Subject: Small six-axis arm for our assembly modules

Hello,

We supply handling modules to machine builders, who bolt them into their own assembly machines. We need a small six-axis articulated arm with a pneumatic parallel gripper, 300 a year. It picks stepped steel pins by their 8 mm shank and sets them into housings.

It must carry 3 kg, gripper included, at 675 mm from the first axis to the wrist centre. The load's centre lies up to 100 mm in front of the tool face. The first three axes should reach 180°/s and the wrist axes 270°/s. The first axis must turn at least 140° each way. We need ±0.05 mm repeatability.

The machines are crowded. The base may be 280 mm wide at most, and may reach 280 mm behind the first axis with our cable hoods on. These are two size 6B hoods, 114 mm long with their boots. No cable or hose may hang outside between base and forearm. Two people lift the arm in, so keep it under 45 kg.

It stands on a plate with four M10 holes on 204 × 160 mm. The tool face is ISO 9409-1-31.5-4-M5. Our cabinet supplies 200 V servo power, 24 V and encoder lines; air is 5 bar in 4 mm tube. There is oil mist and fine swarf, but no washing down.

The mechanical stops of the first three axes should hold at full speed and load, as ISO 10218-1 asks. After a motor change or a flat battery, a fitter must find every axis's zero again inside the machine.

Our aim is €12,000 per arm without cabinet. As we understand it, you mill, turn, weld, cut and fold sheet, and assemble in house. You buy in castings of all kinds, forgings, mouldings, extrusions, gears, grinding, heat treatment and coatings.

Kind regards,
Purchasing, handling modules

## Design

## What 3 kg at 675 mm asks of each axis

The worst case is the arm stretched level, with the load's centre 100 mm past the tool face. I estimate the links at 4.8 kg (upper arm), 8.5 (elbow), 3.6 (forearm) and 1.9 (wrist).

- J2: 9.81 × (4.8 × 0.135 + 8.5 × 0.27 + 3.6 × 0.42 + 1.9 × 0.58 + 3 × 0.74) = 76 N·m.
- J3: 9.81 × (3.6 × 0.15 + 1.9 × 0.31 + 3 × 0.47) = 25 N·m.
- J5: 9.81 × 3 × 0.166 = 4.9 N·m. J4 sees the same with the wrist bent sideways.
- J1 only accelerates. The inertia is about 5.6 kg·m²; 270°/s in 0.2 s takes 5.6 × 23.6 = 132 N·m, without the rotor.

For shocks I load the tool face with 90 N, three times the payload's weight. The castings' stress and sag under it still have to be worked out.

Repeatability of 0.05 mm at 675 mm is 15 arc seconds at J1. That decides the gearing.

## Choices that shape the arm

| Question | Chosen | Alternative, and why it loses |
|---|---|---|
| Gearing | Strain-wave units with crossed-roller output bearings | Planetary gear with 3 arc minutes of play: 0.6 mm at 675 mm |
| J2 and J3 motors | Hollow-shaft motors on the joint's axis | A standard servo there blocks the centre, and the loom has to go round the joint |
| J1, J4, J5 motors | Standard servos beside the axis, with belts | More hollow motors: each needs its own shaft, bearings, brake and encoder, which the price speaks against |
| Upper arm | One arm on the near side | A fork: its far cheek must clear the motor cap, 158 mm from the middle plane, so it is over 320 mm wide |
| J5 motor | Across the forearm, 135 mm behind J5 | On J5's axis, an 86 mm motor outside the cheek ends 135 mm from the middle; the cover ends at 69.5 |
| Rear plugs | Under a box, pointing down and back | Straight back: 210 + 4 + 114 = 328 mm, against 280 allowed |

The links are 105 mm (J1 to J2), 270 mm, and 290 mm with an 85 mm offset. Stretched, 105 + 270 + √(290² + 85²) = 677 mm.

The single arm loads J2's bearing sideways: 17 kg hangs 110 mm beside it, or 18 N·m. Accelerating J1 adds up to 132 N·m across it. The crossed rollers carry this: catalogue units of size 32 allow 300 or more.

## Torque that the drives give

| Axis | Reducer | Rated / peak, N·m | Limited by |
|---|---|---|---|
| J1 | size 32, 100:1, belt 1.25:1 | 88 / 260 | motor |
| J2 | size 32, 120:1 | 109 / 325 | motor: 1.3 × 120 × 0.7 |
| J3 | size 25, 100:1 | 67 / 157 | reducer |
| J4 | size 20, 50:1, belt 1.8:1 | 16.5 / 50 | set below the motor's 21 |
| J5 | size 14, high torque, belt 1:1 | 10 / 33 | motor and reducer |
| J6 | flat size 14, 100:1 | 5.4 / 19 | reducer |

J1's motor turns fastest: 45 rpm × 125 = 5,625 rpm at 270°/s. At the foot, J2's peak torque pulls 325 / 0.16 / 2 = 1.0 kN on each of two M10 bolts.

## One motor cartridge for two joints

J2 and J3 share a cartridge, so one set of parts runs at 600 a year. An adapter ring fits it to J3's smaller reducer. The front bearing is clamped; the rear one slides under a wave spring, so heat cannot load the pair. A ring nut clamps the brake and encoder hubs, which are keyed by a flat.

A 24 mm tube, held by the upper arm, runs through the spinning shaft's 26 mm bore and protects the loom. An acetal guide steadies its free end.

## Castings at 300 a year

The pedestal, shoulder and elbow housing have rooms wider than their openings, so they need sand cores; steel die cores could not be drawn out. The upper arm and forearm go to the same foundry. Milling the pedestal from solid starts with 333 × 244 × 232 mm, or 51 kg of aluminium. Iron would add about 9 kg to the pedestal alone and take the arm past 45 kg.

Sand casting asks for 1.2° of draft, walls of about 4 mm and 2 mm of stock on machined faces. What turns past a cast face keeps about 2 mm, J1's dog only 1.

| Pieces | Material | Process |
|---|---|---|
| Pedestal, shoulder, upper arm, elbow housing, forearm, their cast covers | A356 | sand-cast, machined, painted |
| Wrist body, nose, cover | 6061-T6 | milled, painted |
| Gripper plates, fingers | 6061-T6 | milled, anodised |
| Motor housings, end shields, adapter ring, J5 cover and axle, tube holders, pulleys, tool cup, neck | 6061-T6 | turned; pulley teeth milled |
| Rotor shafts, J5 shaft, cable tubes | C45 | turned, hardened, ground |
| Tool flange; J1 dog | C45 | turned, nickel-plated; milled, blackened |
| Ring nuts, hub spacers | 11SMnPb30 | turned, blackened |
| Motor plates, retainers, coupling plate, gripper spacer | S235 | laser-cut |
| Floor plate, connector plate, hatch | 5052-H32 | laser-cut, painted |
| Side plate | 304 | laser-cut |
| Motor caps | 3003-H14 | spun |
| Loom clamps | DC01 | laser-cut, folded |
| Gaskets, loom pads | NBR | laser-cut |
| Stop pads; tube guides | urethane; acetal | milled; turned |
| J1 and J4 sleeves | 6063-T6; 304 | sawn tube |
| Battery board | FR4 | circuit board |

Reducers, motors, brakes, encoders, bearings, seals, belts, motor pulleys, connectors and the gripper are bought.

## A loom that twists inside the joints

The loom rises through J1, passes J2's shaft, lies clamped in the upper arm, and goes through J3 and J4. Clips or clamps hold it in every link, so each joint twists its own length. J1 turns 160° over 535 mm, or 299°/m; the leads are rated for 360.

Everything for the wrist unplugs at a plate behind the elbow's rear cover. The forearm and J4's belt then come off without cutting or threading. Between forearm and hand, two air tubes and a signal lead run outside.

## Gripping the pin

The bought gripper gives 42 N at 5 bar. With a friction of 0.15 on two fingers it holds 12.6 N; the pin weighs about 0.5 N. The fingers have an 8 mm nest. Friction also limits the push into a housing to 12.6 N; if yours need more, which I have to ask, the fingers need a stop above the pin.

## Stops, and finding zero again

J1 to J3 have urethane buffers or pads against solid stops. They are small: 12 mm thick at J1 and J2, and 10 mm at J3.

Each axis has reamed holes in both of its links. A fitter puts in the pins, J6's through a small fork, and resets the encoder. No measuring equipment is needed. J6's pins also fit a full turn off, so its spiral wrap must first hang unwound.

## Assembly and service

1. J1's reducer, motor and belt go into the pedestal from above and below.
2. The shoulder follows, then the J2 cartridge, upper arm and elbow with its J3 cartridge.
3. The forearm is built on the bench with the wrist, and screwed to the elbow.
4. The loom is threaded with its contacts crimped on and the joints at mid-range; plug housings follow.
5. J2 and J3 are greased, the covers go on over their gaskets, and the hand is fitted.

J2 and J3 are greased later through nipples under the side plate. The batteries come out with the rear hatch.

## Check against the brief

| Target | Verdict |
|---|---|
| 3 kg at 675 mm | Met: 677 mm; every static torque is below its rating (J2 76 of 109 N·m, J3 25 of 67, J4 4.9 of 16.5, J5 4.9 of 10) |
| 180 and 270°/s | Drives rated 202.5 or more, and 324; to be tested |
| J1 ±140° | Met: ±160° |
| ±0.05 mm | To be tested |
| Base 280 wide, 280 behind J1 | Met: 244 and 249 mm |
| No outside lines, base to forearm | Met: loom and air run inside J1 to J4 |
| Under 45 kg | About 39 kg by estimate, above my own 36 kg budget; to be weighed |
| Bolt pattern, tool face, supplies | Met: 204 × 160 mm; four M5 on 31.5 mm; 200 V, 24 V, 4 mm tube. Whether the cabinet reads both encoder types is to be asked |
| Oil mist and swarf | Gaskets, O-rings and sealant fitted; to be tested |
| Stops at full speed and load | Missed |
| Zero found in the machine | Met: pins on all six axes |
| €12,000 | Not costed, as quotes are still to be had; sand castings, belted standard servos, the shared cartridge and laser-cut plates serve it |

The stops are the main weakness. J1 brings an estimated 138 J at rated speed, and its buffer takes 15 to 22. So the buffers cover an overrun at a third of rated speed. Above that the controller's limits must stop the axis, and after a crash buffer and reducer need checking. Before release, absorbers sized for full speed and load must replace the buffers and pads on J1 to J3, and lugs, dogs and reducers must bear their force. J1 can give up 20° each way for a longer stroke. None of this is in the model yet; it still has the urethane buffers and pads.

Also open:
- J4 to J6 have no stops and rely on the controller; its limits must be set and proved, as an overrun strains the leads.
- With some elbow angles the rear cover or the work can meet the pedestal; the controller must fence these, and the zones are yet to be mapped.
- J1's dog passes only 1 mm above the pedestal's cast top. Casting tolerance can use that up, so the top must be milled lower along its track.
- Small voids may remain in the castings, away from machined faces; the drawings must limit their size, and the first castings be X-rayed.

design.py (build123d, millimetres) builds the pieces and their assembly, and ends with product, the parts list, where each made piece names the folder of its shop programs. Its other words: bodies: what moves as one, the first standing still; joins: how the copies of a body hold; joints: a tree, each at 0 in the pose drawn; loose: taken away before the rest moves; couples: gears, screws, belts and cables; cables: drawn only; order: each copy with the way it comes from, and how far; show: about six seconds of the product at work; stands: false if it is held, hung or bolted down; mounted: what a wall, door or bench holds; part_of: the larger machine; yearly: how many are made in a year; spec: the ratings, loads, sizes and flows of such a product; drives: what moves each axis; tools: tool points with their payload; tolerances: datums, sizes and fits that matter, by piece. Part 1 of 5:

FILE: design.py
"""Six-axis table-top robot arm, 3 kg at 675 mm, with a pneumatic parallel gripper."""
import math
from collections import namedtuple
from functools import cache

from build123d import *


# ---------------------------------------------------------------- axes and pose
J2_X, J2_Z = 105, 335  # shoulder axis: ahead of J1, above the table
UPPER, OFFSET, FORE = 270, 85, 290  # J2 to J3, J3 to the forearm's axis, from there to the wrist centre
SWING, LEAN, DROP, ROLL, PITCH = 27, 40.5, 31.5, -5, 38.5  # degrees: J1, upper arm off upright, forearm below level, J4, tool off square to the forearm

# ---------------------------------------------------------------- castings
DRAFT, WALL, SHELL, STOCK = 1.2, 4, 3.4, 2  # draft; walls of links and of covers; stock on machined faces
SLOPE = math.tan(math.radians(DRAFT))
PITCHES = {2.5: 0.45, 3: 0.5, 4: 0.7, 5: 0.8, 6: 1.0, 8: 1.25, 10: 1.5, 12: 1.75}
CLEAR = {2.5: 2.9, 3: 3.4, 4: 4.5, 5: 5.5, 6: 6.6, 8: 9, 10: 11}  # through holes
SINK = {3: 6, 4: 8, 5: 10, 6: 11, 8: 15, 12: 20}  # counterbores
FIT, TIGHT, SLIP = 0.03, 0.01, 0.02  # a pilot is so much under its bore; a bearing's seats are so much tight (k5, N7), or wide where its ring floats (G6)
DOWEL_PLAY = 0.05  # a dowel is pressed into one piece, and has so much room in the other
EDGE_BREAK = 0.3  # on the cut edges that a hand meets
ZERO_PIN = 4  # each axis is mastered with a pin through two reamed holes, one on each of its links
BULKHEAD, BULKHEAD_PITCH, BULKHEAD_HEX, BULKHEAD_LENGTH = 12, 1, 14, 14  # push-in bulkhead fittings for 4 mm tube
CLIP_W, CLIP_WALL, CLIP_TAB, CLIP_REACH = 10, 2.3, 1.6, 11  # cushioned P-clips, DIN 3016; the reach is from the bore to the screw
LOOM_D, ELBOW_CLIP_D, ROOT_CLIP_D, CHEEK_CLIP_D, WRAP_CLIP_D, HAND_CLIP_D = 16, 15, 12, 7, 16, 8  # their bores, on bundles of 16.9, 15.5, 12.5, 8, 17 and 9
GASKET, GASKET_SET, GASKET_W = 1, 0.8, 4  # under the covers: as cut, as squeezed, and its width
BORING_HEAD, MILLED = 100, 0.1  # a seat beyond the boring head's reach is milled, and so much wider

# ---------------------------------------------------------------- strain-wave reducers
Gear = namedtuple("Gear", "outer spline length ring out_pcd in_pcd out_count in_count screw wave")
SIZE_32 = Gear(142, 110, 46, 24, 132, 100, 12, 16, 5, 80)
SIZE_25 = Gear(110, 85, 38, 20, 102, 77, 12, 16, 4, 62)
SIZE_20 = Gear(90, 70, 32, 14, 84, 62, 12, 8, 3, 50)
SIZE_14 = Gear(70, 50, 23, 9, 64, 44, 8, 8, 3, 35)
Hollow = namedtuple("Hollow", "d bore out screw sleeve cap")  # a hollow input shaft, how far it stands out, the sleeve that runs in it, and its pulley's floor
J1_SHAFT, J4_SHAFT = Hollow(45, 36, 29, 3, 32, 4), Hollow(30, 21, 20, 2.5, 19, 3)
J6_D, J6_LENGTH, J6_CASE, J6_PCD, J6_OUT_D, J6_OUT_BORE = 55, 22, 20, 48, 40, 16
J5_WAVE, J6_WAVE, WAVE_HUB, WAVE_FLOOR, END_THREAD = (SIZE_14.wave, 2, 11), (28, 3, 11), 11.5, 1.5, 7.5  # the wrist's wave generators have closed hubs, and are held by an M3 screw in the shaft's end

# ---------------------------------------------------------------- servo motors and belts
Servo = namedtuple("Servo", "frame length pilot pcd screw shaft reach belt")  # belt: from the flange to the belt's middle
SERVO_400 = Servo(60, 122, 50, 70, 4, 14, 30, 20)
SERVO_150 = Servo(38, 114, 30, 45, 3, 8, 24, 20)
SERVO_50 = Servo(38, 86, 30, 45, 3, 8, 24, 20)
SERVO_FLANGE, SOCKET, PLUG_LENGTH, PLUG_NOSE = 6, 10, 12, 6
SERVO_SEAL = (8, 16, 4)  # the J6 motor is bought with its oil seal
# Oblong, or round with a flat: no plug enters another's socket
OBLONG_NOSES = {"Power": (6.6, 9.6), "Brake": (3, 11), "Wrist power": (6.6, 18.6), "Wrist signal": (5, 24)}
ROUND_NOSES = {"Encoder": (7.5, 3.3), "Tool": (8, 2.8), "Switch": (6, 2.5)}
Belt = namedtuple("Belt", "pitch width back face depth root tip")  # the belt; then its pulley's width, and the grooves' depth, root radius and tip radius
HTD_5M, HTD_3M, HTD_FLANK = Belt(5, 9, 1.7, 12, 2.16, 1.56, 0.48), Belt(3, 6, 1.2, 7, 1.28, 0.91, 0.3), 7  # the standard HTD groove; each flank opens by 7 degrees
J1_TEETH, J1_MOTOR_TEETH, J4_TEETH, SMALL_TEETH = 40, 32, 54, 30
J1_CENTRES, J4_CENTRES, J5_CENTRES = 84.8, 46.6, 135  # belts 350-5M, 222-3M and 360-3M
J1_PLATE, SMALL_PLATE = 8, 3  # motor plates
J1_BOSS, SMALL_BOSS, EARTH_POINT = (28, 44), 28, (0, -39)  # their screws, from the motor's axis

# ---------------------------------------------------------------- pedestal
TOP, SIDE, FRONT, REAR, CREASE = 232, 103, -110, 144, (-80, 82)
RIM_Z, RIM_FRONT, RIM_CORNER, RIM_SIDE, RIM_END = 210, -123, (-88, 96), (10, 122), 104
FOOT_H, FOOT_FRONT, FOOT_SIDE, RELIEF, PAD = 24, -117, 106, 5, (82, 68)
RECESS_Z, RECESS_Y, RECESS_X = 103, 66, (6, 84, 126)
BOX_END, BOX_Z, BOX_ANGLE = 210, 165, 32
BOLT, FOOT_DOWEL, BOLT_SEAT = (102, 80), (97, 97), 21
J1_FACE, J1_DECK, J1_MOTOR_Z = 194, 10, 147  # the reducer's seat and the motor's flange
J1_STOP_R, J1_STOP_Z, J1_STOP_BOSS, J1_ZERO = 114, 230, (26, 26), (0, 90)
JACK_SEAT, BASE_LOOM_Z, BASE_CLIP_X = 145, 64, -60  # the belt's jack screw and the loom's first clip
HATCH, HATCH_Z, HATCH_X = (100, 78), 88, 142.5  # battery hatch
FOOT_RIB = 10  # ribs that rise from the foot, and feed what stands on the thin walls
CONNECTOR_AT, CONNECTOR_SCREW = (-3, 44), (16, 35)
AIR_INLET_X, AIR_INLET_Z = (146, 168), 212  # in the box's far wall
BOX_PLATE, BOX_WINDOW, BOX_SCREW = (70, 198, 4), (56, 172), (20, 92)
TOP_HOLES, BREATHER = [(10, 113), (89, 79)], (-70, 196)
CELL_ROWS, CELL_PEG, BOARD_SOCKET_Y = (21, 1), (23.25, 6), -26  # two holders for AA cells
HATCH_SCREW, HATCH_COVER, BOARD, BOARD_SCREW, SHEET = (56, 44), (122, 98), (92, 70, 1.6), (41, 30), 1.5

# ---------------------------------------------------------------- shoulder
DISC_R, DISC_Z, DISC_TOP, SADDLE_R, SADDLE_X = 100, 238, 253, 62, -92
BARREL_R, BARREL_END, SPIGOT, MOUTH_R = 68, 82, 16, 59
J2_FACE, J2_MOUTH = -78, -83  # y of the reducer's seat and of the barrel's end
TOWER_X, TOWER_Z, TOWER_HALF = 92, 334, (23, 40)
J1_RELIEF_R, J1_RELIEF_Z = 101, 243  # the underside is cut back, so that the stop screw's head passes under it
J1_DOG, J1_DOG_R, J1_DOG_Z, J1_DOG_SCREWS = (44, 20, 13), 124, 246, [(-11, 0), (11, 0)]  # let into the underside; J1 meets its stop at 164
J2_STOP_ANGLE, J2_LUG, J2_STOP_Y = 257, (16, 88), (-82, -67)  # the lug's width and radius; where the lug and the arm's dogs end
J2_STOPS, J2_ZERO_ANGLE, J2_ZERO_Y = (124, -91.5), 18, -76  # the lean at which each dog meets its buffer; the zero pin, forward of the upright arm
BUFFER_T, J1_BUFFER, J2_BUFFER = 12, (24, 10), (19, 18)  # buffers and pads take an overrun at a third of the rated speed; above that, the controller's limits must stop the axis
CAP_D, CAP_WALL, CAP_END, CAP_CORNER = 132, 2, 158, 24
CAP_SCREW_AT, CAP_SEAL, CAP_GROOVE = 11.5, (124, 2.5), (5.5, 3.3)  # along the spigot; its O-ring, squeezed by a fifth; the groove's middle and width
CAP_LEAD = [(CAP_D / 2 - CAP_WALL + 0.8, 0), (CAP_D / 2 - CAP_WALL - 0.2, 2.5)]  # the cone in the cap's rim that takes the O-ring in

# ---------------------------------------------------------------- hollow-shaft motor of J2 and J3, along its own z from the flange
MOTOR_FLANGE, MOTOR_FLANGE_H, MOTOR_D, MOTOR_END, SHIELD_END = 110, 8, 88, 76, 87
MOTOR_SPIGOT, MOUNT_H, ADAPTER_H = 82.6, 12, 10
STATOR_D, STATOR_BORE, STATOR_Z, WINDING_D, WINDING_H = 76, 46, (26, 64), 70, 6  # the end windings keep 2 of air radially and 3 axially
FRONT_BEARING, FRONT_BEARING_Z, REAR_BEARING, REAR_BEARING_Z = (35, 47, 7), 6, (30, 42, 7), 74  # 6807, which locates the rotor, and 6806, which floats
RETAINER, RETAINER_PCD, NIP = (44, 72, 3), 58, 0.15  # bore, diameter, thickness; the front ring stands so much proud, and is clamped
SPRING_H, SPRING_FREE, SPRING_T, SPRING_WAVES = 2, 3, 0.46, 4  # the wave spring behind the rear ring
SHAFT_SEAL, SHAFT_BORE, SHAFT_NOSE, SHAFT_END, ROTOR_BORE, TAIL_D, TAIL_FLAT = (42, 55, 7), 26, -9, 126, 34, 30, 14.2
SHAFT_LEAD, TUBE_LEAD, INPUT_LEAD = (38, 4.5), (22.4, 3), (6.4, 1.5)  # the cones that open the seals' lips, DIN 3760: small diameter and length
# The ring nut clamps the encoder's hub, a spacer, the brake's hub, a spacer and the rear bearing's inner ring against the shaft's shoulder
HUB_D, HUB_SPACER_H, BRAKE_HUB_H, ENCODER_HUB_H = 34, 6, 19, 9
NUT_H, NUT_PITCH, NUT_SLOT, THREAD_RELIEF = 5, 0.75, (4, 1.2), (28.9, 2)
WAVE_PILOT, WAVE_PCD, SHIELD_PCD, BRAKE_PCD, ENCODER_PCD, POST_R = 32, 46, 82, 53, 43, 36
BRAKE_D, BRAKE_END, ENCODER_D, ENCODER_END, CASE_PILOT, CASE_GAP = 60, 109, 50, 123, (38, 1.5), 0.5
TUBE_D, TUBE_LENGTH, TUBE_START, HOLDER_D, HOLDER_H, BUSH_D = 24, 182, 1, 90, 4, 26
TUBE_SEAL, TUBE_LAND, TUBE_RAMP = (25, WAVE_PILOT, 4), 35, 2  # the lip passes slack along the tube, and rises on to a land at its root
HOLDER_SEAL, GREASE_R, GUIDE_T, GUIDE_LIP, GUIDE_END, SHIELD_EARTH = 82, 26.5, 7, 137.5, 143, (0, -37)
GUTTER, DRAIN = (36, 4.5), (2, 2.5)  # in the tube guide, round the shaft's end: diameter and depth; the drains' diameter and height
POST_ANGLE, BRAKE_LUG, ENCODER_LUG = 180, (35, 230), (31, 130)  # where the leads plug in
PILLAR_R, PILLAR_ANGLE, PILLAR_H = 35, -29, 60  # a pillar on the end shield carries the loom's clip
J1_SLEEVE, J4_SLEEVE = (J1_SHAFT.sleeve, 1.5, 108), (J4_SHAFT.sleeve, 0.5, 74)  # diameter, wall, length

# ---------------------------------------------------------------- upper arm
PLATE_Y, PLATE_T, PLATE_R, PLATE_ENDS = -168, 1.5, 44, (5, -268)
ARM_BACK, ARM_R, PLATE_SCREW_PITCH, PLATE_SCREW_Z = -104, (45, 48), 97, 38
J2_HUB_R, J2_SKIRT, J3_HUB_R, HUB_EDGE, HUB_CROWN, HUB_H = 80, -85, 73, -122, -151, 9
J3_FACE = -99
J3_ZERO_R, J3_ZERO_ANGLE, J3_ZERO_PIN = 82, -41, 6  # this lug's hole and the elbow stop's are in line with J3 71 down from the pose
J2_DOGS, J3_DOGS = [(72, 89, 38), (72, 82, 42)], (69, 81, 31)  # inner and outer radius, and degrees from the stop to the dog's heel
J3_STOPS, J3_DOG_Y = (83, -154), -88  # where J3 meets its dogs, from the pose, and where they end
RIBS_X, RIB_TOP, CLAMP_SPAN, LOOM_Y, ARM_EARTH = (-108, -132), -146, 22, -152.3, (-88, -24)

# ---------------------------------------------------------------- elbow housing: rows of x, half width, bottom, top, chamfer
SEAM_X, ELBOW_REAR, ELBOW_MOUTH, BARREL_BLEND = -77, 106, -102, 6
ELBOW_ROWS = [(SEAM_X, 65, 31, 139, 15), (3, 80, 35, 141, 17), (ELBOW_REAR, 80, 35, 141, 17)]
REAR_COVER_ROWS = [ELBOW_ROWS[-1], (127, 79, 37, 131, 17), (142, 74, 45, 110, 14)]
REAR_SCREW_Y, REAR_SCREW_Z, REAR_SCREW_SEAT, GUSSET_HALF = 63, (46, 130), 111, 70
J4_FACE, J4_DECK, J4_MOTOR_X, J4_MOTOR_ANGLE = -48, 9, -8.5, 10
J3_STOP_ANGLES, J3_STOP_R, J3_STOP_Y = (142, 171), 90, (-81, -99)  # the stop is a lug, cast in one with the barrel
STOP_PAD, PAD_SCREW_R = (23, 10, 12), 85.5  # a pad is screwed to a ledge at each end of the stop
J4_ZERO, LIFTING_EYE, EYE_BOSS, EYE_THREAD = (40, -35), (45, -20), (18, 20), 13  # the eye's hole is blind
# Behind the rear cover the wrist's loom plugs into a plate, so that forearm and J4 belt come off without cutting or threading
COUPLING_X, COUPLING_T, COUPLING_SCREWS, COUPLING_CLIP = 58, 2.5, [(67, 60), (67, 72)], (68, 88)
COUPLING_OUTLINE = [(11, 42), (52, 42), (60, 54), (73, 54), (73, 78), (11, 78)]
COUPLINGS, AIR_COUPLINGS, SOCKET_WALL, SOCKET_BACK = {"Wrist power": (50, 61), "Wrist signal": (37, 60)}, [(21, 68.5), (21, 51.5)], 1, 12

# ---------------------------------------------------------------- forearm
FORE_X, FORE_HALF, FORE_ROOT, FORE_WAIST = -78, 50, 54, (-200, 51)
FORE_TIP, FORE_TIP_R, FORE_TIP_HALF, FORE_CORNER = 44, 60, 42, 12  # the blunt nose: ahead of J5, its arc, half its height, its corners
FORK_X, FORK_HALF, CAVITY_X = -198, 34, (-92, -192)  # the fork's inner faces stay as cast
CROWN_Y, COVER_SKIRT, COVER_BEVEL = 69.5, 6, 13
COVER_X = FORE_X - 1  # the covers' cast ends stand back from the machined root, which turns before the elbow
COVER_SCREWS = [(-108, 47), (-214, 43), (-FORE - 39.5, 0), (-214, -43), (-108, -47)]
J5_FACE, J5_SEAT, J5_MOTOR_Y = -26, 40, -40
GLAND_X, FITTING_X, FITTING_PITCH = -116, -160, 20
WRAP_D, WRAP_SCREW, WRAP_SEAT, WRAP_PILLAR = 17, (-196, 42), 50, 10  # the clip of the hand's spiral wrap
ROOT_CLIP_X, CHEEK_CLIP_X, CHEEK_DEPTH, J5_ZERO_R = -99, -226, 10, 55
TOOL_SOCKET_AT, TOOL_SOCKET_THREAD, TOOL_SOCKET_H, TOOL_LUG = (-26, -121, -31), (12, 1, 10), 8, (20, 6)  # the hand's lead plugs in under the near cover: y, x, z

# ---------------------------------------------------------------- wrist and tool, z from the wrist centre
WRIST_HALF, WRIST_FRONT, WRIST_REAR, WRIST_BOTTOM = 31, -43, 38, -29
WRIST_TOP = [(WRIST_REAR, 62), (24, 78), (0, 78), (WRIST_FRONT, 65)]
WRIST_ROOM_Y, WRIST_ROOM_Z, WRIST_ROOM_X = (-20, 24), (-21, 62), 22
WRIST_BEARING = (40, 52, 7)  # 6808
NOSE_X, NOSE_BLOCK, NOSE_END, NOSE_WEB, NOSE_SCREW = (-48, 40), -50, -55, 5, ((-36, 31), 26.5)
NOSE_DOWEL, WRIST_COVER, WRIST_COVER_SCREW = (30, 12), 4, [(21, -24.5), (27.3, 58)]
FLANGE_Z, FLANGE_H, FLANGE_D, FLANGE_PCD, FLANGE_RECESS = -56, 10, 40, 31.5, 20  # ISO 9409-1-31.5-4-M5
CUP_D, CUP_Z, NECK_D, NECK_FOOT, NECK_Z, NECK_BLEND = 60, (-57, -73), 36, 50, (-103, -111), 8
CUP_BOSS, NECK_PILOT, NECK_BOLT_Z, NECK_SCREW = (16, 8), 22, -107, (11, 17.5)
PLATES, PLATE_H, SPACER_H, PLATE_CORNER = (62, 44), 9, 4, (25, 16)
GRIPPER_Z, GRIPPER, GUIDE, JAW_X, JAW_Z, STROKE = -133, (50, 28, 57), (86, 20, 8), (14, 22), (-204, -227), 9
RESERVE = 1  # of each jaw's stroke is left when it holds the pin
SIDE_HOLE_X, SIDE_HOLE_Z, SIDE_HOLE_DEPTH = 18, (8, 24), 7  # the gripper's M4 mounting holes
DISTRIBUTOR, DISTRIBUTOR_PORTS, PORT_Y = (44, 18, 22), {-16: "Tool", -3: "Switch", 9: "Switch"}, 26  # joins the two switches to the hand's lead
FINGER_X, FINGER_Z, FINGER_W, FINGER_SCREW_Z = 31, (-205, -235, -245), 16, (-211, -221)


# ================================================================ helpers
def polar(r, degrees):
    return (r * math.cos(math.radians(degrees)), r * math.sin(math.radians(degrees)))


def circle(pcd, count, first=0):
    return [polar(pcd / 2, first + 360 * k / count) for k in range(count)]


def corners(x, y):
    return [(x, y), (-x, y), (-x, -y), (x, -y)]


def up(z, x=0, y=0):
    return Plane((x, y, z), (1, 0, 0), (0, 0, 1))


def down(z, x=0, y=0):
    return Plane((x, y, z), (1, 0, 0), (0, 0, -1))


def near(y, x=0, z=0):
    return Plane((x, y, z), (1, 0, 0), (0, -1, 0))


def far(y, x=0, z=0):
    return Plane((x, y, z), (1, 0, 0), (0, 1, 0))


def back(x, y=0, z=0):
    return Plane((x, y, z), (0, 1, 0), (1, 0, 0))


def ahead(x, y=0, z=0):
    return Plane((x, y, z), (0, 1, 0), (-1, 0, 0))


def radial(r, degrees, y, x=0, z=0):
    """The plane that touches a barrel about y; the angle runs from +x toward +z."""
    c, s = polar(1, degrees)
    return Plane((x + r * c, y, z + r * s), (0, 1, 0), (c, 0, s))


def outline(points, plane=Plane.XY, r=0):
    """A polygon, its corners rounded by r."""
    with BuildSketch(plane) as sketch:
        with BuildLine():
            Polyline(*points, close=True)
        make_face()
        if r:
            fillet(sketch.vertices(), r)
    return sketch.sketch


def half_section(points):
    """(radius, z) corners, to be revolved about Z."""
    return outline(points, Plane.XZ)


def ring_section(bore, d, z0, z1):
    return half_section([(bore / 2, z0), (d / 2, z0), (d / 2, z1), (bore / 2, z1)])


def about_y(points, x=0, z=0):
    """A body turned about y through (x, z), from (radius, y) corners."""
    with BuildPart() as body:
        revolve(outline([(x + r, y) for r, y in points], up(z)), Axis((x, 0, z), (0, 1, 0)))
    return body.part


def drafted(points, half):
    """An (x, z) outline drawn out to both sides of the parting at y = 0, with draft."""
    with BuildPart() as body:
        face = outline(points, Plane.XZ).face()
        edge = Face(face.outer_wire().offset_2d(-half * SLOPE, Kind.INTERSECTION))
        loft([edge.moved(Pos(0, -half, 0)), face, edge.moved(Pos(0, half, 0))], ruled=True)
    return body.part


def post(plane, spots, d, height, draft=0):
    """Round bosses that stand on a plane."""
    tip = d / 2 - height * math.tan(math.radians(draft))
    boss = Solid.make_cone(d / 2, tip, height) if draft else Solid.make_cylinder(d / 2, height)
    return [boss.moved(plane.location * Pos(*spot)) for spot in spots]


def block(x, y, z):
    """A box between two values on each axis."""
    return Solid.make_box(abs(x[1] - x[0]), abs(y[1] - y[0]), abs(z[1] - z[0]), Plane((min(x), min(y), min(z))))


# Machined features. Each lies on a plane whose normal points out of the metal; the programs are written from the same lists.
Cut = namedtuple("Cut", "kind name plane spots size depth more", defaults=[None])
CENTRE = [(0, 0)]


def drilled(name, plane, spots, d, depth):
    return Cut("drill", name, plane, spots, d, depth)


def tapped(name, plane, spots, thread, depth, pitch=None):
    return Cut("tap", name, plane, spots, thread, depth, pitch or PITCHES[thread])


def reamed(name, plane, spots, d, depth):
    return Cut("ream", name, plane, spots, d, depth)


def sunk(name, plane, spots, d, rise):
    """A counterbore or spot face whose floor is the plane."""
    return Cut("sink", name, plane.offset(rise), spots, d, rise)


def countersunk(name, plane, spots, thread):
    return Cut("cone", name, plane, spots, 2.24 * thread + 0.1, 1.12 * thread + 0.05)


def eased(name, plane, spots, d):
    """The break on a hole's mouth."""
    return Cut("cone", name, plane, spots, d + 2 * EDGE_BREAK, d / 2 + EDGE_BREAK)


def bored(name, plane, d, depth, cored=0, lead=0.5):
    return Cut("bore", name, plane, CENTRE, d, depth, (cored, lead))


def seat_for(pilot):
    return pilot + (MILLED if pilot > BORING_HEAD else 0)


def necked(name, plane, d, depth, blank):
    """A round spigot, cut down from the diameter blank."""
    return Cut("neck", name, plane, CENTRE, d, depth, blank)


def faced(name, plane, length, width, rise=STOCK + 1):
    return Cut("face", name, plane.offset(rise), CENTRE, (length, width), rise)


def pocket(name, plane, length, width, r, depth, spots=CENTRE):
    return Cut("pocket", name, plane, spots, (length, width), depth, r)


def seal_groove(name, plane, bore):
    """For an O-ring of 1.5 mm cord, squeezed by a quarter."""
    return Cut("groove", name, plane, CENTRE, bore + 1.5, 1.15, 2.1)


def side_groove(name, plane, root, width, d):
    """Round a spigot of diameter d, below the plane."""
    return Cut("side_groove", name, plane, CENTRE, root, width, d)


def tap_drill(cut):
    return math.floor((cut.size - cut.more) * 20 + 0.501) / 20


def tap_room(cut):
    return 2 * cut.more


def clip_centre(d):
    """The middle of a P-clip's bore: beside its screw, and above its seat."""
    return d / 2 + CLIP_REACH, d / 2 + CLIP_WALL


def cutter(cut):
    """The metal that one feature takes away, below z = 0."""
    if cut.kind in ("face", "pocket"):
        shape = Solid.make_box(*cut.size, cut.depth, Plane((-cut.size[0] / 2, -cut.size[1] / 2, -cut.depth)))
        return shape.fillet(cut.more, shape.edges().filter_by(Axis.Z)) if cut.more else shape
    r, z = cut.size / 2, -cut.depth
    if cut.kind == "tap":
        core, floor = tap_drill(cut) / 2, z - tap_room(cut)
        points = [(0, 0), (r, 0), (r, z), (core, z), (core, floor), (0, floor - 0.364 * core)]
    elif cut.kind == "drill":
        points = [(0, 0), (r, 0), (r, z), (0, z - 0.364 * r)]
    elif cut.kind == "ream":
        points = [(0, 0), (r, 0), (r, z), (r - 0.1, z), (r - 0.1, z - 0.6), (0, z - 0.6 - 0.364 * (r - 0.1))]
    elif cut.kind == "cone":
        points = [(0, 0), (r, 0), (0, z)]
    elif cut.kind == "neck":
        points = [(r - 0.5, 0), (cut.more / 2, 0), (cut.more / 2, z), (r, z), (r, -0.5)]
    elif cut.kind == "side_groove":
        points = [(r, 0), (cut.more / 2, 0), (cut.more / 2, z), (r, z)]
    elif cut.kind == "groove":
        points = [(r - cut.more / 2, 0), (r + cut.more / 2, 0), (r + cut.more / 2, z), (r - cut.more / 2, z)]
    elif cut.kind == "bore" and cut.more[1]:
        points = [(0, 0), (r + cut.more[1], 0), (r, -cut.more[1]), (r, z), (0, z)]
    else:
        points = [(0, 0), (r, 0), (r, z), (0, z)]
    return Solid.revolve(Face(Wire.make_polygon([(x, 0, h) for x, h in points])), 360, Axis.Z)


def machine(cuts):
    """Takes the features out of the part that is being built."""
    for cut in cuts:
        tool = cutter(cut)
        add([tool.moved(cut.plane.location * Pos(*spot)) for spot in cut.spots], mode=Mode.SUBTRACT)


def gasket(rim, opening, screws, thread, eye):
    """A ring between two outlines, with an eye round each screw."""
    with BuildSketch() as flat:
        add(rim)
        with BuildSketch(mode=Mode.SUBTRACT):
            add(opening)
            with Locations(*screws):
                Circle(eye / 2, mode=Mode.SUBTRACT)
        with Locations(*screws):
            Circle(CLEAR[thread] / 2, mode=Mode.SUBTRACT)
    with BuildPart() as sheet:
        extrude(flat.sketch, amount=GASKET, dir=(0, 0, 1))
    return sheet.part


# ================================================================ the castings' outsides
BOX_TIP = BOX_Z + (BOX_END - REAR) * math.tan(math.radians(BOX_ANGLE))
BOX_PLANE = Plane(((REAR + BOX_END) / 2, 0, (BOX_Z + BOX_TIP) / 2), (math.cos(math.radians(BOX_ANGLE)), 0, math.sin(math.radians(BOX_ANGLE))),
                  (math.sin(math.radians(BOX_ANGLE)), 0, -math.cos(math.radians(BOX_ANGLE))))


def column_plan(z, inset=0):
    """The pedestal's plan: a bowed front, two sides that sweep out from a crease, and a straight back."""
    with BuildSketch(up(z)) as plan:
        with BuildLine():
            x, y, side = CREASE[0] + 0.75 * inset, CREASE[1] - 0.75 * inset, SIDE - inset
            ThreePointArc((x, y), (FRONT + inset, 0), (x, -y))
            TangentArc((0, side), (x, y), tangent=(-1, 0))
            TangentArc((0, -side), (x, -y), tangent=(-1, 0))
            Polyline((0, side), (BOX_END + 10, side), (BOX_END + 10, -side), (0, -side))
        make_face()
    return plan.sketch


def recess(side, grow=0):
    """The niche over a rear hold-down bolt; grown, it is the wall round it."""
    start, knee, end = RECESS_X
    with BuildPart() as niche:
        with BuildSketch():
            with BuildLine():
                ThreePointArc((start - 4 * grow, side * (SIDE + 0.5 - grow)), (50 - 0.4 * grow, side * (91 - grow)), (knee - 0.5 * grow, side * (RECESS_Y - grow)))
                Polyline((knee - 0.5 * grow, side * (RECESS_Y - grow)), (end - 5 + 4 * grow, side * (RECESS_Y - grow)), (end + 4 * grow, side * (RECESS_Y + 6)),
                         (end + 1 + 4 * grow, side * (SIDE + 6)), (start - 4 * grow, side * (SIDE + 6)), (start - 4 * grow, side * (SIDE + 0.5 - grow)))
            make_face()
        extrude(amount=RECESS_Z + 10)
        extrude(outline([(side * 50, 0), (side * 120, 0), (side * 120, RECESS_Z + grow + 17 * SLOPE), (side * 50, RECESS_Z + grow - 53 * SLOPE)], Plane.YZ),
                amount=200, both=True, mode=Mode.INTERSECT)
    return niche.part


def rim_plan(z, inset=0):
    """The rim that swells out round the pedestal's top."""
    (x, y), (mid_x, mid_y), end = (RIM_CORNER[0] + 0.75 * inset, RIM_CORNER[1] - 0.75 * inset), (RIM_SIDE[0], RIM_SIDE[1] - inset), SIDE - 1 - inset
    with BuildSketch(up(z)) as plan:
        with BuildLine():
            ThreePointArc((x, y), (RIM_FRONT + inset, 0), (x, -y))
            ThreePointArc((x, y), (mid_x, mid_y), (RIM_END, end))
            ThreePointArc((x, -y), (mid_x, -mid_y), (RIM_END, -end))
            Line((RIM_END, end), (RIM_END, -end))
        make_face()
    return plan.sketch


@cache
def pedestal_outside():
    lift = (STOCK + FOOT_SIDE * SLOPE) / math.cos(math.radians(BOX_ANGLE))
    sole = -2 * STOCK
    with BuildPart() as body:
        extrude(column_plan(FOOT_H - 10), amount=TOP)
        add([recess(1), recess(-1)], mode=Mode.SUBTRACT)
        with BuildPart() as rim:
            extrude(rim_plan(RIM_Z - 5), amount=40, dir=(0, 0, 1))
            add(drafted([(-140, RIM_Z - 2), (140, RIM_Z - 2), (140, TOP + 20), (-140, TOP + 20)], 130), mode=Mode.INTERSECT)
        with BuildPart() as foot:
            with BuildSketch(up(sole - 5)) as plan:
                Polygon((FOOT_FRONT - 2, 0), (FOOT_FRONT, -FOOT_SIDE), (REAR + 10, -FOOT_SIDE), (REAR + 10, FOOT_SIDE), (FOOT_FRONT, FOOT_SIDE), align=None)
                fillet(plan.vertices().filter_by_position(Axis.X, FOOT_FRONT - 0.1, FOOT_FRONT + 0.1), 14)
            extrude(amount=50)
            add(drafted([(-140, -30), (170, -30), (170, FOOT_H + 1), (-140, FOOT_H + 1)], 130), mode=Mode.INTERSECT)
        add(drafted([(-140, sole), (REAR + 1.5, sole), (REAR + 1.5, BOX_Z - lift), (BOX_END + 1, BOX_TIP - lift), (BOX_END + 1, TOP - 4), (BOX_END - 5, TOP + 4), (-140, TOP + 4)], 130), mode=Mode.INTERSECT)
    return body.part


def barrel(mouth, x=0, z=0):
    """A motor barrel from its near end to the spigot of its cap."""
    end = BARREL_END + SPIGOT + STOCK
    return about_y([(0, mouth - STOCK), (BARREL_R + (mouth - STOCK) * SLOPE, mouth - STOCK), (BARREL_R, 0), (BARREL_R - end * SLOPE, end), (0, end)], x, z)


def tower(inset=0):
    """The duct that takes the loom from J1 into the J2 barrel."""
    (rear, front), root = TOWER_HALF, 20 - J2_X
    with BuildPart() as duct:
        extrude(outline([(root, inset - front - 3), (TOWER_X + 5, inset - rear), (TOWER_X + 5, rear - inset), (root, front + 3 - inset)], up(DISC_Z)), amount=200)
        foot = DISC_TOP - 3 if inset else DISC_Z + 4
        add(drafted([(root - 5, foot), (TOWER_X - inset, foot), (TOWER_X - inset, TOWER_Z - 4 - inset), (TOWER_X - 4 - inset, TOWER_Z + 2 - inset), (root - 5, J2_Z + BARREL_R - 6 - inset)], 50), mode=Mode.INTERSECT)
    return duct.part


J2_LUG_END = Plane(near(J2_STOP_Y[0], -J2_X, J2_Z).location * Rot(0, 0, J2_STOP_ANGLE))


@cache
def shoulder_outside():
    sole = DISC_Z - 2 * STOCK
    with BuildPart() as body:
        with BuildSketch(up(sole - 5)):
            Circle(DISC_R)
            turn = math.degrees(math.acos((DISC_R - SADDLE_R) / SADDLE_X))
            (x0, y0), (x1, y1) = polar(DISC_R, turn), polar(SADDLE_R, turn)
            Polygon((x0, y0), (SADDLE_X + x1, y1), (SADDLE_X + x1, -y1), (x0, -y0), align=None)
        extrude(amount=40)
        add(drafted([(-170, 200), (120, 200), (120, DISC_TOP + 1), (-170, DISC_TOP + 1)], 110), mode=Mode.INTERSECT)
        add(post(up(sole - 5), [(SADDLE_X, 0)], 2 * SADDLE_R + 1, J2_Z - sole - 5))
        add(drafted([(-170, sole), (120, sole), (120, 400), (-170, 400)], 110), mode=Mode.INTERSECT)
        add(barrel(J2_MOUTH, -J2_X, J2_Z))
        add(tower())
        lug = [(r, side * J2_LUG[0] / 2) for r, side in ((MOUTH_R, 1), (J2_LUG[1], 1), (J2_LUG[1], -1), (MOUTH_R, -1))]
        extrude(outline(lug, J2_LUG_END), amount=J2_STOP_Y[0] + 38, taper=-DRAFT)
    return body.part


def arm_slot(y, r):
    with BuildSketch(near(y, sum(PLATE_ENDS) / 2)) as slot:
        SlotCenterToCenter(PLATE_ENDS[0] - PLATE_ENDS[1], 2 * r)
    return slot.sketch


def dog(angle, way, gap, inner, outer, heel):
    """The corners of a dog whose flank lies a gap beyond the radius at angle, and parallel to it."""
    flank = [polar(r, angle + way * math.degrees(math.asin(gap / r))) for r in (inner, outer)]
    middle, end = angle + way * (heel + math.degrees(math.asin(gap / inner))) / 2, angle + way * heel
    return [*flank, polar(outer, middle), polar(outer, end), polar(inner, end), polar(inner + 0.8, middle)][::way]


@cache
def upper_arm_outside():
    with BuildPart() as body:
        loft([arm_slot(ARM_BACK, ARM_R[1]), arm_slot(PLATE_Y - STOCK, ARM_R[0])], ruled=True)
        add(about_y([(0, J2_SKIRT), (J2_HUB_R - 0.5, J2_SKIRT), (J2_HUB_R, ARM_BACK), (J2_HUB_R - 0.5, HUB_EDGE + 2), (J2_HUB_R - 2, HUB_EDGE - 2), (51, HUB_CROWN + 2), (0, HUB_CROWN + 2)]))
        add(about_y([(0, ARM_BACK), (J3_HUB_R, ARM_BACK), (J3_HUB_R - 0.5, HUB_EDGE + 2), (J3_HUB_R - 2, HUB_EDGE - 4), (57, HUB_CROWN + 7), (49, HUB_CROWN), (0, HUB_CROWN)], -UPPER))
        add(post(near(ARM_BACK, -UPPER), [polar(r, J3_ZERO_ANGLE) for r in (J3_ZERO_R, J3_HUB_R)], 22, 14, 3))
        for lean, way, sizes in zip(J2_STOPS, (-1, 1), J2_DOGS):
            plan = dog(J2_STOP_ANGLE + 90 - lean, way, J2_LUG[0] / 2 + BUFFER_T - 0.5, *sizes)
            extrude(outline(plan, near(ARM_BACK)), amount=J2_STOP_Y[1] - ARM_BACK, dir=(0, 1, 0), taper=DRAFT)
        for turn, way, end in zip(J3_STOPS, (1, -1), J3_STOP_ANGLES[::-1]):
            angle = end + 90 + DROP - LEAN + turn
            plan = outline(dog(angle, way, STOP_PAD[1], *J3_DOGS), near(ARM_BACK, -UPPER))
            extrude(plan, amount=J3_DOG_Y - ARM_BACK, dir=(0, 1, 0), taper=DRAFT)
            loft([plan, outline(dog(angle, way, STOP_PAD[1] + 1, J3_DOGS[0] - 2, J3_HUB_R - 2, J3_DOGS[2] - 1), near(HUB_EDGE, -UPPER))], ruled=True)  # its root runs out into the hub
    return body.part


def octagon(x, half, low, high, bevel, inset=0):
    """A section of the elbow housing: a box with bevelled edges, crowned at the parting."""
    half, low, high, bevel = half - inset, low + inset, high - inset, bevel - 0.6 * inset
    crown = (half - bevel) * SLOPE
    side = [(half - bevel, low), (half, low + bevel), (half, high - bevel), (half - bevel, high)]
    return outline([(0, low - crown), *side, (0, high + crown), *[(-y, z) for y, z in reversed(side)]], back(x))


def gusset(inset=0):
    x, z = polar(BARREL_R - 2 - inset, -50)
    return drafted([(0, 0), (x, z), (84 - inset, -6), (ELBOW_REAR - 2 - inset, 36), (ELBOW_REAR - 2 - inset, 56), (0, 56)], GUSSET_HALF - inset)


J3_STOP_MIDDLE, J3_STOP_HALF, J3_STOP_W = sum(J3_STOP_ANGLES) / 2, (J3_STOP_ANGLES[1] - J3_STOP_ANGLES[0]) / 2, J3_STOP_Y[0] - J3_STOP_Y[1]
J3_LUG, LEDGE_H, LEDGE_R = Plane(near(J3_STOP_Y[0]).location * Rot(0, 0, J3_STOP_MIDDLE)), J3_STOP_W - STOP_PAD[2], J3_STOP_R - STOP_PAD[0] / 2


def stop_wedge(beyond):
    """The flanks of J3's stop, moved out by beyond."""
    flank = [polar(r, J3_STOP_HALF + math.degrees(math.asin(beyond / r))) for r in (MOUTH_R, J3_STOP_R + 12)]
    return outline([(x, -y) for x, y in flank] + flank[::-1], J3_LUG)


@cache
def elbow_outside():
    (nose, *rest), crease, (rear, *last) = ELBOW_ROWS
    with BuildPart() as body:
        loft([octagon(nose - 6, *rest), octagon(*crease), octagon(rear + 6, *last)], ruled=True)
        add(drafted([(nose - STOCK - 1, 0), (rear + STOCK + 1, 0), (rear + STOCK + 1, 160), (nose - STOCK - 1, 160)], 90), mode=Mode.INTERSECT)
        add(barrel(ELBOW_MOUTH))
        fillet([edge for edge in body.edges(Select.NEW) if edge.center().Y < 0 and edge.center().Z > crease[2] + crease[4]], BARREL_BLEND)
        add(gusset())
        with BuildPart() as stop:
            for beyond, height in ((STOP_PAD[1], LEDGE_H), (0, J3_STOP_W)):
                extrude(stop_wedge(beyond), amount=height, dir=J3_LUG.z_dir, taper=DRAFT)
            add(post(J3_LUG, CENTRE, 2 * J3_STOP_R, J3_STOP_W, DRAFT), mode=Mode.INTERSECT)
    return body.part


def rear_notches(x, r):
    """The open corners that the rear cover's screws sit in, from their floor at x."""
    with BuildPart() as notches:
        for y in (REAR_SCREW_Y, -REAR_SCREW_Y):
            for z, way in zip(REAR_SCREW_Z, (-1, 1)):
                for rise, grow in ((0, 0), (40, 1.4)):
                    with BuildSketch(back(x + rise, y + math.copysign(20 - r, y), z + way * (20 - r))):
                        RectangleRounded(40 + 2 * grow, 40 + 2 * grow, r + grow)
                loft(ruled=True)
    return notches.part


@cache
def rear_cover_outside():
    x, half, low, high, bevel = REAR_COVER_ROWS[0]
    with BuildPart() as body:
        loft([octagon(x - STOCK, half, low, high, bevel), *[octagon(*row) for row in REAR_COVER_ROWS[1:]]], ruled=True)
        add(rear_notches(REAR_SCREW_SEAT + 1.5, 6.5), mode=Mode.SUBTRACT)
    return body.part


def forearm_outline(plane, inset=0, root=FORE_X):
    """The forearm from the side: it tapers from the J4 seam to a blunt nose."""
    waist_x, waist = FORE_WAIST
    with BuildSketch(plane) as sketch:
        with BuildLine():
            z = FORE_TIP_HALF - inset
            x = FORE_TIP_R - FORE_TIP - math.sqrt((FORE_TIP_R - inset) ** 2 - z ** 2)
            Polyline((x - FORE, z), (waist_x, waist - inset), (root, FORE_ROOT - inset), (root, inset - FORE_ROOT), (waist_x, inset - waist), (x - FORE, -z))
            ThreePointArc((x - FORE, z), (inset - FORE_TIP - FORE, 0), (x - FORE, -z))
        make_face()
        fillet(sketch.vertices().group_by(Axis.X)[0], FORE_CORNER - inset / 2)
    return sketch.sketch


def drafted_plan(points, half=60):
    """An (x, y) outline drawn up and down from the parting at z = 0, with draft."""
    return drafted([(x, -y) for x, y in points], half).rotate(Axis.X, 90)


@cache
def forearm_outside():
    side, root, tip = FORE_HALF + STOCK + 0.5, FORE_X + STOCK + 0.5, -FORE - 60
    gap = FORK_HALF - 0.4
    with BuildPart() as body:
        extrude(forearm_outline(Plane.XZ, root=root + 2), amount=60, both=True)
        add(drafted_plan([(root, -side), (root, side), (tip, side), (tip, gap), (FORK_X - 4, gap), (FORK_X, gap - 4), (FORK_X, 4 - gap), (FORK_X - 4, -gap), (tip, -gap), (tip, -side)]), mode=Mode.INTERSECT)
    return body.part


def cover_body(wall=0):
    """A forearm cover, or with wall the room in it; its rim lies on z = 0."""
    height, lip = CROWN_Y - FORE_HALF, 0.4 * wall
    rows = [(-STOCK - wall, 0, 0), (COVER_SKIRT - lip, 0.3, 0.3), (height - wall, COVER_BEVEL - 0.6 * wall, 1.5)]
    with BuildPart() as body:
        loft([forearm_outline(up(z), wall + inset, COVER_X - wall - end) for z, inset, end in rows], ruled=True)
    return body.part


def cap_profile(wall=0):
    """(radius, z) along a motor cap from its rim to its middle: skirt, corner and flat end."""
    r, z, corner = CAP_D / 2 - wall, CAP_END - BARREL_END - wall, CAP_CORNER - wall
    return (r, 0), (r, z - corner), (r - corner, z), (0, z)


WRIST_OUTLINE = [(WRIST_FRONT, WRIST_BOTTOM), (WRIST_REAR, WRIST_BOTTOM), *WRIST_TOP]

# Where the links stand
BASE = Location()
SHOULDER = Rot(0, 0, SWING)
ARM = SHOULDER * Pos(-J2_X, 0, J2_Z) * Rot(0, 90 - LEAN, 0)
ELBOW = ARM * Pos(-UPPER, 0, 0) * Rot(0, LEAN - 90 - DROP, 0)
FOREARM = ELBOW * Pos(0, 0, OFFSET) * Rot(ROLL, 0, 0)
WRIST = FOREARM * Pos(-FORE, 0, 0) * Rot(0, PITCH, 0)


# ================================================================ pedestal
J1_OUT = J1_FACE + SIZE_32.length
J1_POSTS = [(J1_CENTRES + x, y) for x, y in corners(*J1_BOSS)]
JIG_HOLES = [(x, side * y) for x, y in TOP_HOLES for side in (1, -1)]
J1_ZERO_WEB = [(a + b) / 2 for a, b in zip(J1_ZERO, TOP_HOLES[0])]  # joins the zero pin's boss to the one at the rim, which a riser feeds
FEED_RIB, FEED_RISER = (15, 14), (TOP_HOLES[1][0], SIDE)  # width and depth of the rib under the top, through which the riser on the far wall feeds the bosses
FLOOR_SCREWS = [(-86, 0), (0, 86), (0, -86), (136, 40), (136, -40)]
AIR_INLETS, JACK_Z = [(x, -AIR_INLET_Z) for x in AIR_INLET_X], J1_MOTOR_Z + J1_PLATE / 2
BASE_CLIP = down(BASE_LOOM_Z + clip_centre(LOOM_D)[1], BASE_CLIP_X, clip_centre(LOOM_D)[0])
BREATHER_PLANE = Plane((BREATHER[0], -85.6, BREATHER[1]), (0, 0, 1), (*polar(1, 244), 0))


def in_holes(gear, first=0):
    return circle(gear.in_pcd, gear.in_count, first)


def out_holes(gear, first=0):
    return circle(gear.out_pcd, gear.out_count, first)

@cache
def pedestal_room():
    """The pedestal's core, with its prints."""
    wall_x, roof, lift = REAR - 6, TOP - 5.5, 4.5 / math.cos(math.radians(BOX_ANGLE))
    with BuildPart() as room:
        extrude(column_plan(RELIEF + 8, WALL), amount=TOP)
        extrude(rim_plan(RIM_Z + WALL + 1, WALL + 0.5), amount=20, dir=(0, 0, 1))
        extrude(outline([(-140, 0), (wall_x, 0), (wall_x, BOX_Z + lift - 4), (BOX_END - 4.5, BOX_TIP + lift - 3), (BOX_END - 4.5, roof), (-140, roof)], Plane.XZ, 4), amount=130, both=True, mode=Mode.INTERSECT)
        add([recess(1, WALL), recess(-1, WALL)], mode=Mode.SUBTRACT)
        deck = J1_FACE - J1_DECK - 1.5
        revolve(half_section([(0, deck), (59, deck), (61, deck + 2), (61, 204), (64, 207), (76, 207), (78, 209), (78, roof - 3), (82, roof + 1), (0, roof + 1)]), Axis.Z, mode=Mode.SUBTRACT)
        add(post(down(TOP), [(x, -y) for x, y in J1_POSTS], 14.5, TOP - J1_MOTOR_Z - J1_PLATE + STOCK, 1), mode=Mode.SUBTRACT)
        add(post(down(TOP), [(x, -y) for x, y in (J1_ZERO, J1_ZERO_WEB, *JIG_HOLES)], 18, 18, 3) + post(down(TOP), [(J1_STOP_R, 0)], *J1_STOP_BOSS, 3), mode=Mode.SUBTRACT)
        way = [Vector(spot) for spot in (JIG_HOLES[3], *sorted(J1_POSTS)[2:], JIG_HOLES[2], FEED_RISER)]
        with BuildSketch(up(TOP - FEED_RIB[1])):
            for start, end in zip(way, way[1:]):
                SlotCenterPoint((start + end) / 2, end, FEED_RIB[0])
        extrude(amount=FEED_RIB[1], mode=Mode.SUBTRACT)
        add(post(far(SIDE - 8), AIR_INLETS, 20, 8), mode=Mode.SUBTRACT)
        x, y, z = BASE_CLIP.origin
        extrude(outline([(x + 6, z), (x + 6, z + 7.5), (FRONT, z + 11), (FRONT, z)], near(y)), amount=6, both=True, mode=Mode.SUBTRACT)  # the arm for the loom's clip
        add(block((FRONT, FRONT + WALL + FOOT_RIB), (y - 6, y + 6), (0, z)), mode=Mode.SUBTRACT)  # and the rib under it
        add(post(ahead(REAR, 0, HATCH_Z), corners(*HATCH_SCREW), 12, 14), mode=Mode.SUBTRACT)
        for side in (1, -1):  # ribs along the niches feed the hatch's bosses
            add(block((HATCH_X - FOOT_RIB, REAR), (side * (HATCH_SCREW[0] - FOOT_RIB / 2), side * (RECESS_Y - WALL / 2)), (0, HATCH_Z + HATCH_SCREW[1])), mode=Mode.SUBTRACT)
        add(post(BREATHER_PLANE.offset(-7), CENTRE, 17, 7), mode=Mode.SUBTRACT)
        add(post(BOX_PLANE.offset(-8), corners(*BOX_SCREW), 11, 8), mode=Mode.SUBTRACT)
        revolve(half_section([(0, deck - 5), (41, deck - 5), (41, J1_FACE + STOCK), (53, J1_FACE + STOCK), (53, 215), (71, 215), (71, TOP + 5), (0, TOP + 5)]), Axis.Z)
        add(block((RIM_FRONT - 8, BOX_END + 8), (-RIM_SIDE[1] - 8, RIM_SIDE[1] + 8), (TOP, TOP + 30)))  # this print leaves the top flat
        with BuildSketch(up(-35)):
            Circle(80)
            with Locations((66, 0)):
                RectangleRounded(130, 112, 10)
        extrude(amount=35 + RELIEF + 9)
        with BuildSketch(BOX_PLANE.offset(-9)):
            with Locations((1, 0)):
                RectangleRounded(*BOX_WINDOW, 6)
        extrude(amount=30)
        with BuildSketch(back(wall_x - 10, 0, HATCH_Z)):
            RectangleRounded(*HATCH, 10)
        extrude(amount=36)
        with BuildSketch(back(HATCH_X, 0, HATCH_Z)):
            RectangleRounded(HATCH_COVER[0] + 4, HATCH_COVER[1] + 4, 8)
        extrude(amount=22)
    return room.part


PEDESTAL_CUTS = [
    faced("sole", down(0, 14), 270, 2 * FOOT_SIDE + 6, 5),
    faced("relief across", down(RELIEF), 2 * PAD[0], 2 * FOOT_SIDE + 6, RELIEF),
    faced("relief along", down(RELIEF, 14), 270, 2 * PAD[1], RELIEF),
    drilled("hold-down bolts", down(0), corners(*BOLT), CLEAR[10], FOOT_H + 1),
    reamed("locating pins", down(0), corners(*FOOT_DOWEL), 6, FOOT_H + 1),
    eased("bolt holes' mouths", down(0), corners(*BOLT), CLEAR[10]),
    eased("pin holes' mouths", down(0), corners(*FOOT_DOWEL), 6),
    tapped("floor plate", down(RELIEF), FLOOR_SCREWS, 4, 10),
    sunk("J1 screw seats", down(J1_FACE - J1_DECK), in_holes(SIZE_32), 11, 2),
    sunk("motor posts", down(J1_MOTOR_Z + J1_PLATE), J1_POSTS, 15, STOCK + 1),
    tapped("motor plate", down(J1_MOTOR_Z + J1_PLATE), J1_POSTS, 5, 14),
    bored("J1 well", up(TOP), SIZE_32.outer + 4, TOP - 213, 142, 0),
    bored("J1 pilot", up(213), seat_for(SIZE_32.spline), 213 - J1_FACE, 106),
    bored("J1 input", up(J1_FACE), 86, J1_DECK + 2, 82, 0),
    drilled("J1 screws", up(J1_FACE), in_holes(SIZE_32), CLEAR[5], J1_DECK + 1),
    sunk("stop seat", up(J1_STOP_Z), [(J1_STOP_R, 0)], SINK[12], 4),
    tapped("J1 stop", up(J1_STOP_Z), [(J1_STOP_R, 0)], 12, J1_STOP_BOSS[1] + 2),
    reamed("zero pin", up(TOP), [J1_ZERO], ZERO_PIN, 8),
    tapped("transport frame", up(TOP), JIG_HOLES[:2], 6, TOP - RIM_Z + 4),
    tapped("transport stays", up(TOP), JIG_HOLES[2:], 6, 12),
    tapped("loom clip", BASE_CLIP, CENTRE, 4, 10.5),
    tapped("air inlets", far(SIDE), AIR_INLETS, BULKHEAD, 10, BULKHEAD_PITCH),
    sunk("jack screw's seat", back(JACK_SEAT, 0, JACK_Z), CENTRE, 9, 2),
    drilled("jack screw", back(JACK_SEAT, 0, JACK_Z), CENTRE, 5, 9),
    sunk("bolt seats", up(BOLT_SEAT), corners(*BOLT), 17, 4),
    tapped("hatch", back(HATCH_X, 0, HATCH_Z), corners(*HATCH_SCREW), 4, 8),
    faced("connector face", BOX_PLANE.shift_origin(BOX_PLANE.from_local_coords((4, 0, 0))), 82, 2 * SIDE + 6, 6),
    tapped("connector plate", BOX_PLANE, corners(*BOX_SCREW), 4, 11),
    sunk("breather seat", BREATHER_PLANE, CENTRE, 18, 4),
    tapped("breather", BREATHER_PLANE, CENTRE, 10, 16),
]


def make_pedestal():
    with BuildPart() as pedestal:
        add(pedestal_outside())
        add(pedestal_room(), mode=Mode.SUBTRACT)
        machine(PEDESTAL_CUTS)
    return pedestal.part


def make_floor_plate():
    with BuildPart() as plate:
        with BuildSketch():
            Circle(93)
            with Locations((71, 0)):
                RectangleRounded(142, 2 * PAD[1] - 4, 8)
            with Locations(*FLOOR_SCREWS):
                Circle(CLEAR[4] / 2, mode=Mode.SUBTRACT)
        extrude(amount=SHEET)
    return plate.part


CONNECTORS = [(CONNECTOR_AT[0], side * CONNECTOR_AT[1]) for side in (1, -1)]  # power on the near side, signals on the far one
CONNECTOR_SCREWS = [(x + u, y + v) for x, y in CONNECTORS for u, v in corners(*CONNECTOR_SCREW)]
CONNECTOR_PLATE_CUTS = [tapped("connector flanges", up(BOX_PLATE[2]), CONNECTOR_SCREWS, 4, BOX_PLATE[2] + 2)]


def connector_plate_flat():
    with BuildSketch() as flat:
        RectangleRounded(*BOX_PLATE[:2], 3)
        with Locations(*CONNECTORS):
            RectangleRounded(35, 52, 3, mode=Mode.SUBTRACT)  # cut-out for a size 6B housing
        with Locations(*corners(*BOX_SCREW)):
            Circle(CLEAR[4] / 2, mode=Mode.SUBTRACT)
    return flat.sketch


def make_connector_plate():
    with BuildPart() as plate:
        extrude(connector_plate_flat(), amount=BOX_PLATE[2])
        machine(CONNECTOR_PLATE_CUTS)
    return plate.part


def make_battery_hatch():
    with BuildPart() as hatch:
        with BuildSketch():
            RectangleRounded(*HATCH_COVER, 7)
            with Locations(*corners(*HATCH_SCREW)):
                Circle(CLEAR[4] / 2, mode=Mode.SUBTRACT)
            with Locations(*corners(*BOARD_SCREW)):
                Circle(2.1, mode=Mode.SUBTRACT)  # for the clinch standoffs
        extrude(amount=SHEET)
    return hatch.part


def make_battery_board():
    with BuildPart() as board:
        with BuildSketch():
            RectangleRounded(*BOARD[:2], 6)
            with Locations(*corners(*BOARD_SCREW)):
                Circle(1.6, mode=Mode.SUBTRACT)
            with Locations(*[(way * CELL_PEG[0], y - way * CELL_PEG[1]) for y in CELL_ROWS for way in (1, -1)]):
                Circle(1.3, mode=Mode.SUBTRACT)
        extrude(amount=BOARD[2])
    return board.part


# ================================================================ belt stages
def pulley_radius(belt, teeth):
    return teeth * belt.pitch / math.pi / 2 - {5: 0.57, 3: 0.38}[belt.pitch]


def groove_flank(belt, teeth):
    """Half of the HTD groove on +x: its bottom, both ends of its straight flank, where its tip radius meets the rim, and the centres of root and tip."""
    r = pulley_radius(belt, teeth)
    root, along, across = Vector(r - belt.depth + belt.root, 0), Vector(polar(1, HTD_FLANK)), Vector(polar(1, HTD_FLANK + 90))
    aside = root.dot(across) + belt.root + belt.tip
    tip = across * aside + along * math.sqrt((r - belt.tip) ** 2 - aside ** 2)
    return [(p.X, p.Y) for p in (Vector(r - belt.depth, 0), root + across * belt.root, tip - across * belt.tip, tip.normalized() * r, root, tip)]


def toothed(belt, teeth, z):
    """The outline of an HTD pulley."""
    bottom, low, high, rim, _, _ = groove_flank(belt, teeth)
    with BuildLine(mode=Mode.PRIVATE) as pitch:
        ThreePointArc((low[0], -low[1]), bottom, low)
        for side in (1, -1):
            flank = Line((low[0], side * low[1]), (high[0], side * high[1]))
            TangentArc(flank @ 1, (rim[0], side * rim[1]), tangent=flank % 1)
        ThreePointArc(rim, polar(pulley_radius(belt, teeth), 180 / teeth), Vector(rim[0], -rim[1]).rotate(Axis.Z, 360 / teeth))
    with BuildSketch(up(z)) as sketch:
        make_face([edge.rotate(Axis.Z, 360 * k / teeth) for k in range(teeth) for edge in pitch.edges()])
    return sketch.sketch


def input_pulley_profile(belt, teeth, shaft):
    """Outside and inside of a pulley that caps a hollow input shaft, whose end is z = 0."""
    r, z = pulley_radius(belt, teeth), shaft.cap - belt.face
    return [(r, z), (r, shaft.cap)], [(shaft.d / 2 + 0.4, z), (shaft.d / 2, z + 0.4), (shaft.d / 2, 0), (shaft.sleeve / 2 + 1, 0), (shaft.sleeve / 2 + 1, shaft.cap)]


def shaft_holes(shaft):
    return circle((shaft.d + shaft.bore) / 2, 6)


def input_pulley_cuts(shaft):
    return [drilled("shaft screws", up(shaft.cap), shaft_holes(shaft), CLEAR[shaft.screw], shaft.cap + 0.2)]


def turned(profile):
    outside, inside = profile
    return half_section(outside + (inside or [(0, outside[0][1]), (0, outside[-1][1])])[::-1])


def input_pulley(belt, teeth, shaft):
    _, bore = input_pulley_profile(belt, teeth, shaft)
    with BuildPart() as pulley:
        extrude(toothed(belt, teeth, shaft.cap), amount=belt.face, dir=(0, 0, -1))
        revolve(turned((bore, None)), Axis.Z, mode=Mode.SUBTRACT)
        machine(input_pulley_cuts(shaft))
    return pulley.part


def make_j1_pulley():
    return input_pulley(HTD_5M, J1_TEETH, J1_SHAFT)


def make_j4_pulley():
    return input_pulley(HTD_3M, J4_TEETH, J4_SHAFT)


def servo_holes(servo):
    return circle(servo.pcd, 4, 45)


def motor_plate_cuts(servo, thickness):
    return [tapped("motor", up(thickness), servo_holes(servo), servo.screw, thickness + 2 * PITCHES[servo.screw])]


J1_PLATE_EDGE = J1_BOSS[0] + 13


def j1_motor_plate_flat():
    with BuildSketch() as flat:
        RectangleRounded(2 * J1_PLATE_EDGE, 2 * J1_BOSS[1] + 22, 8)
        Circle(SERVO_400.pilot / 2 + 0.2, mode=Mode.SUBTRACT)
        with Locations(*corners(*J1_BOSS)):
            SlotCenterToCenter(5, 5.8, mode=Mode.SUBTRACT)  # the jack screw draws the plate along these
    return flat.sketch


J1_PLATE_CUTS = [*motor_plate_cuts(SERVO_400, J1_PLATE), tapped("earth", up(J1_PLATE), [EARTH_POINT], 4, J1_PLATE + 2),
                 tapped("jack screw", back(J1_PLATE_EDGE, 0, J1_PLATE / 2), CENTRE, 4, J1_PLATE_EDGE - SERVO_400.pilot / 2 + 1.5)]


def make_j1_motor_plate():
    with BuildPart() as plate:
        extrude(j1_motor_plate_flat(), amount=J1_PLATE)
        machine(J1_PLATE_CUTS)
    return plate.part


SMALL_BOSSES = [(0, SMALL_BOSS), (0, -SMALL_BOSS)]


def small_motor_plate_flat():
    half = [(20.5, -21), (20.5, 21), (7, SMALL_BOSS + 7)]
    with BuildSketch() as flat:
        add(outline(half + [(-7, SMALL_BOSS + 7)] + [(-x, -y) for x, y in half] + [(7, -SMALL_BOSS - 7)], r=4))
        Circle(SERVO_50.pilot / 2 + 0.2, mode=Mode.SUBTRACT)
        with Locations(*SMALL_BOSSES):
            SlotCenterToCenter(4, CLEAR[4], mode=Mode.SUBTRACT)  # the belt is tensioned along these
    return flat.sketch


def make_small_motor_plate():
    with BuildPart() as plate:
        extrude(small_motor_plate_flat(), amount=SMALL_PLATE)
        machine(motor_plate_cuts(SERVO_50, SMALL_PLATE))
    return plate.part


def tube(d, wall, length):
    with BuildPart() as length_of_tube:
        with BuildSketch():
            Circle(d / 2)
            Circle(d / 2 - wall, mode=Mode.SUBTRACT)
        extrude(amount=length)
    return length_of_tube.part


def make_j1_sleeve():
    return tube(*J1_SLEEVE)


def make_j4_sleeve():
    return tube(*J4_SLEEVE)


CABLE_TUBE = ([(TUBE_SEAL[0] / 2, 0), (TUBE_SEAL[0] / 2, TUBE_LAND), (TUBE_D / 2, TUBE_LAND + TUBE_RAMP), (TUBE_D / 2, TUBE_LENGTH - TUBE_LEAD[1]), (TUBE_LEAD[0] / 2, TUBE_LENGTH)],
              [(TUBE_D / 2 - 1, 0), (TUBE_D / 2 - 1, TUBE_LENGTH)])


def make_cable_tube():
    with BuildPart() as cable_tube:
        revolve(turned(CABLE_TUBE), Axis.Z)
    return cable_tube.part


# ================================================================ shoulder
CAP_ANGLES, CAP_SCREW_Y = (0, 120, 240), BARREL_END + CAP_SCREW_AT
J1_OUT_HOLES = [spot for spot in out_holes(SIZE_32) if abs(spot[1]) > 30 and spot[0] > -40]  # those clear of the duct and the barrel
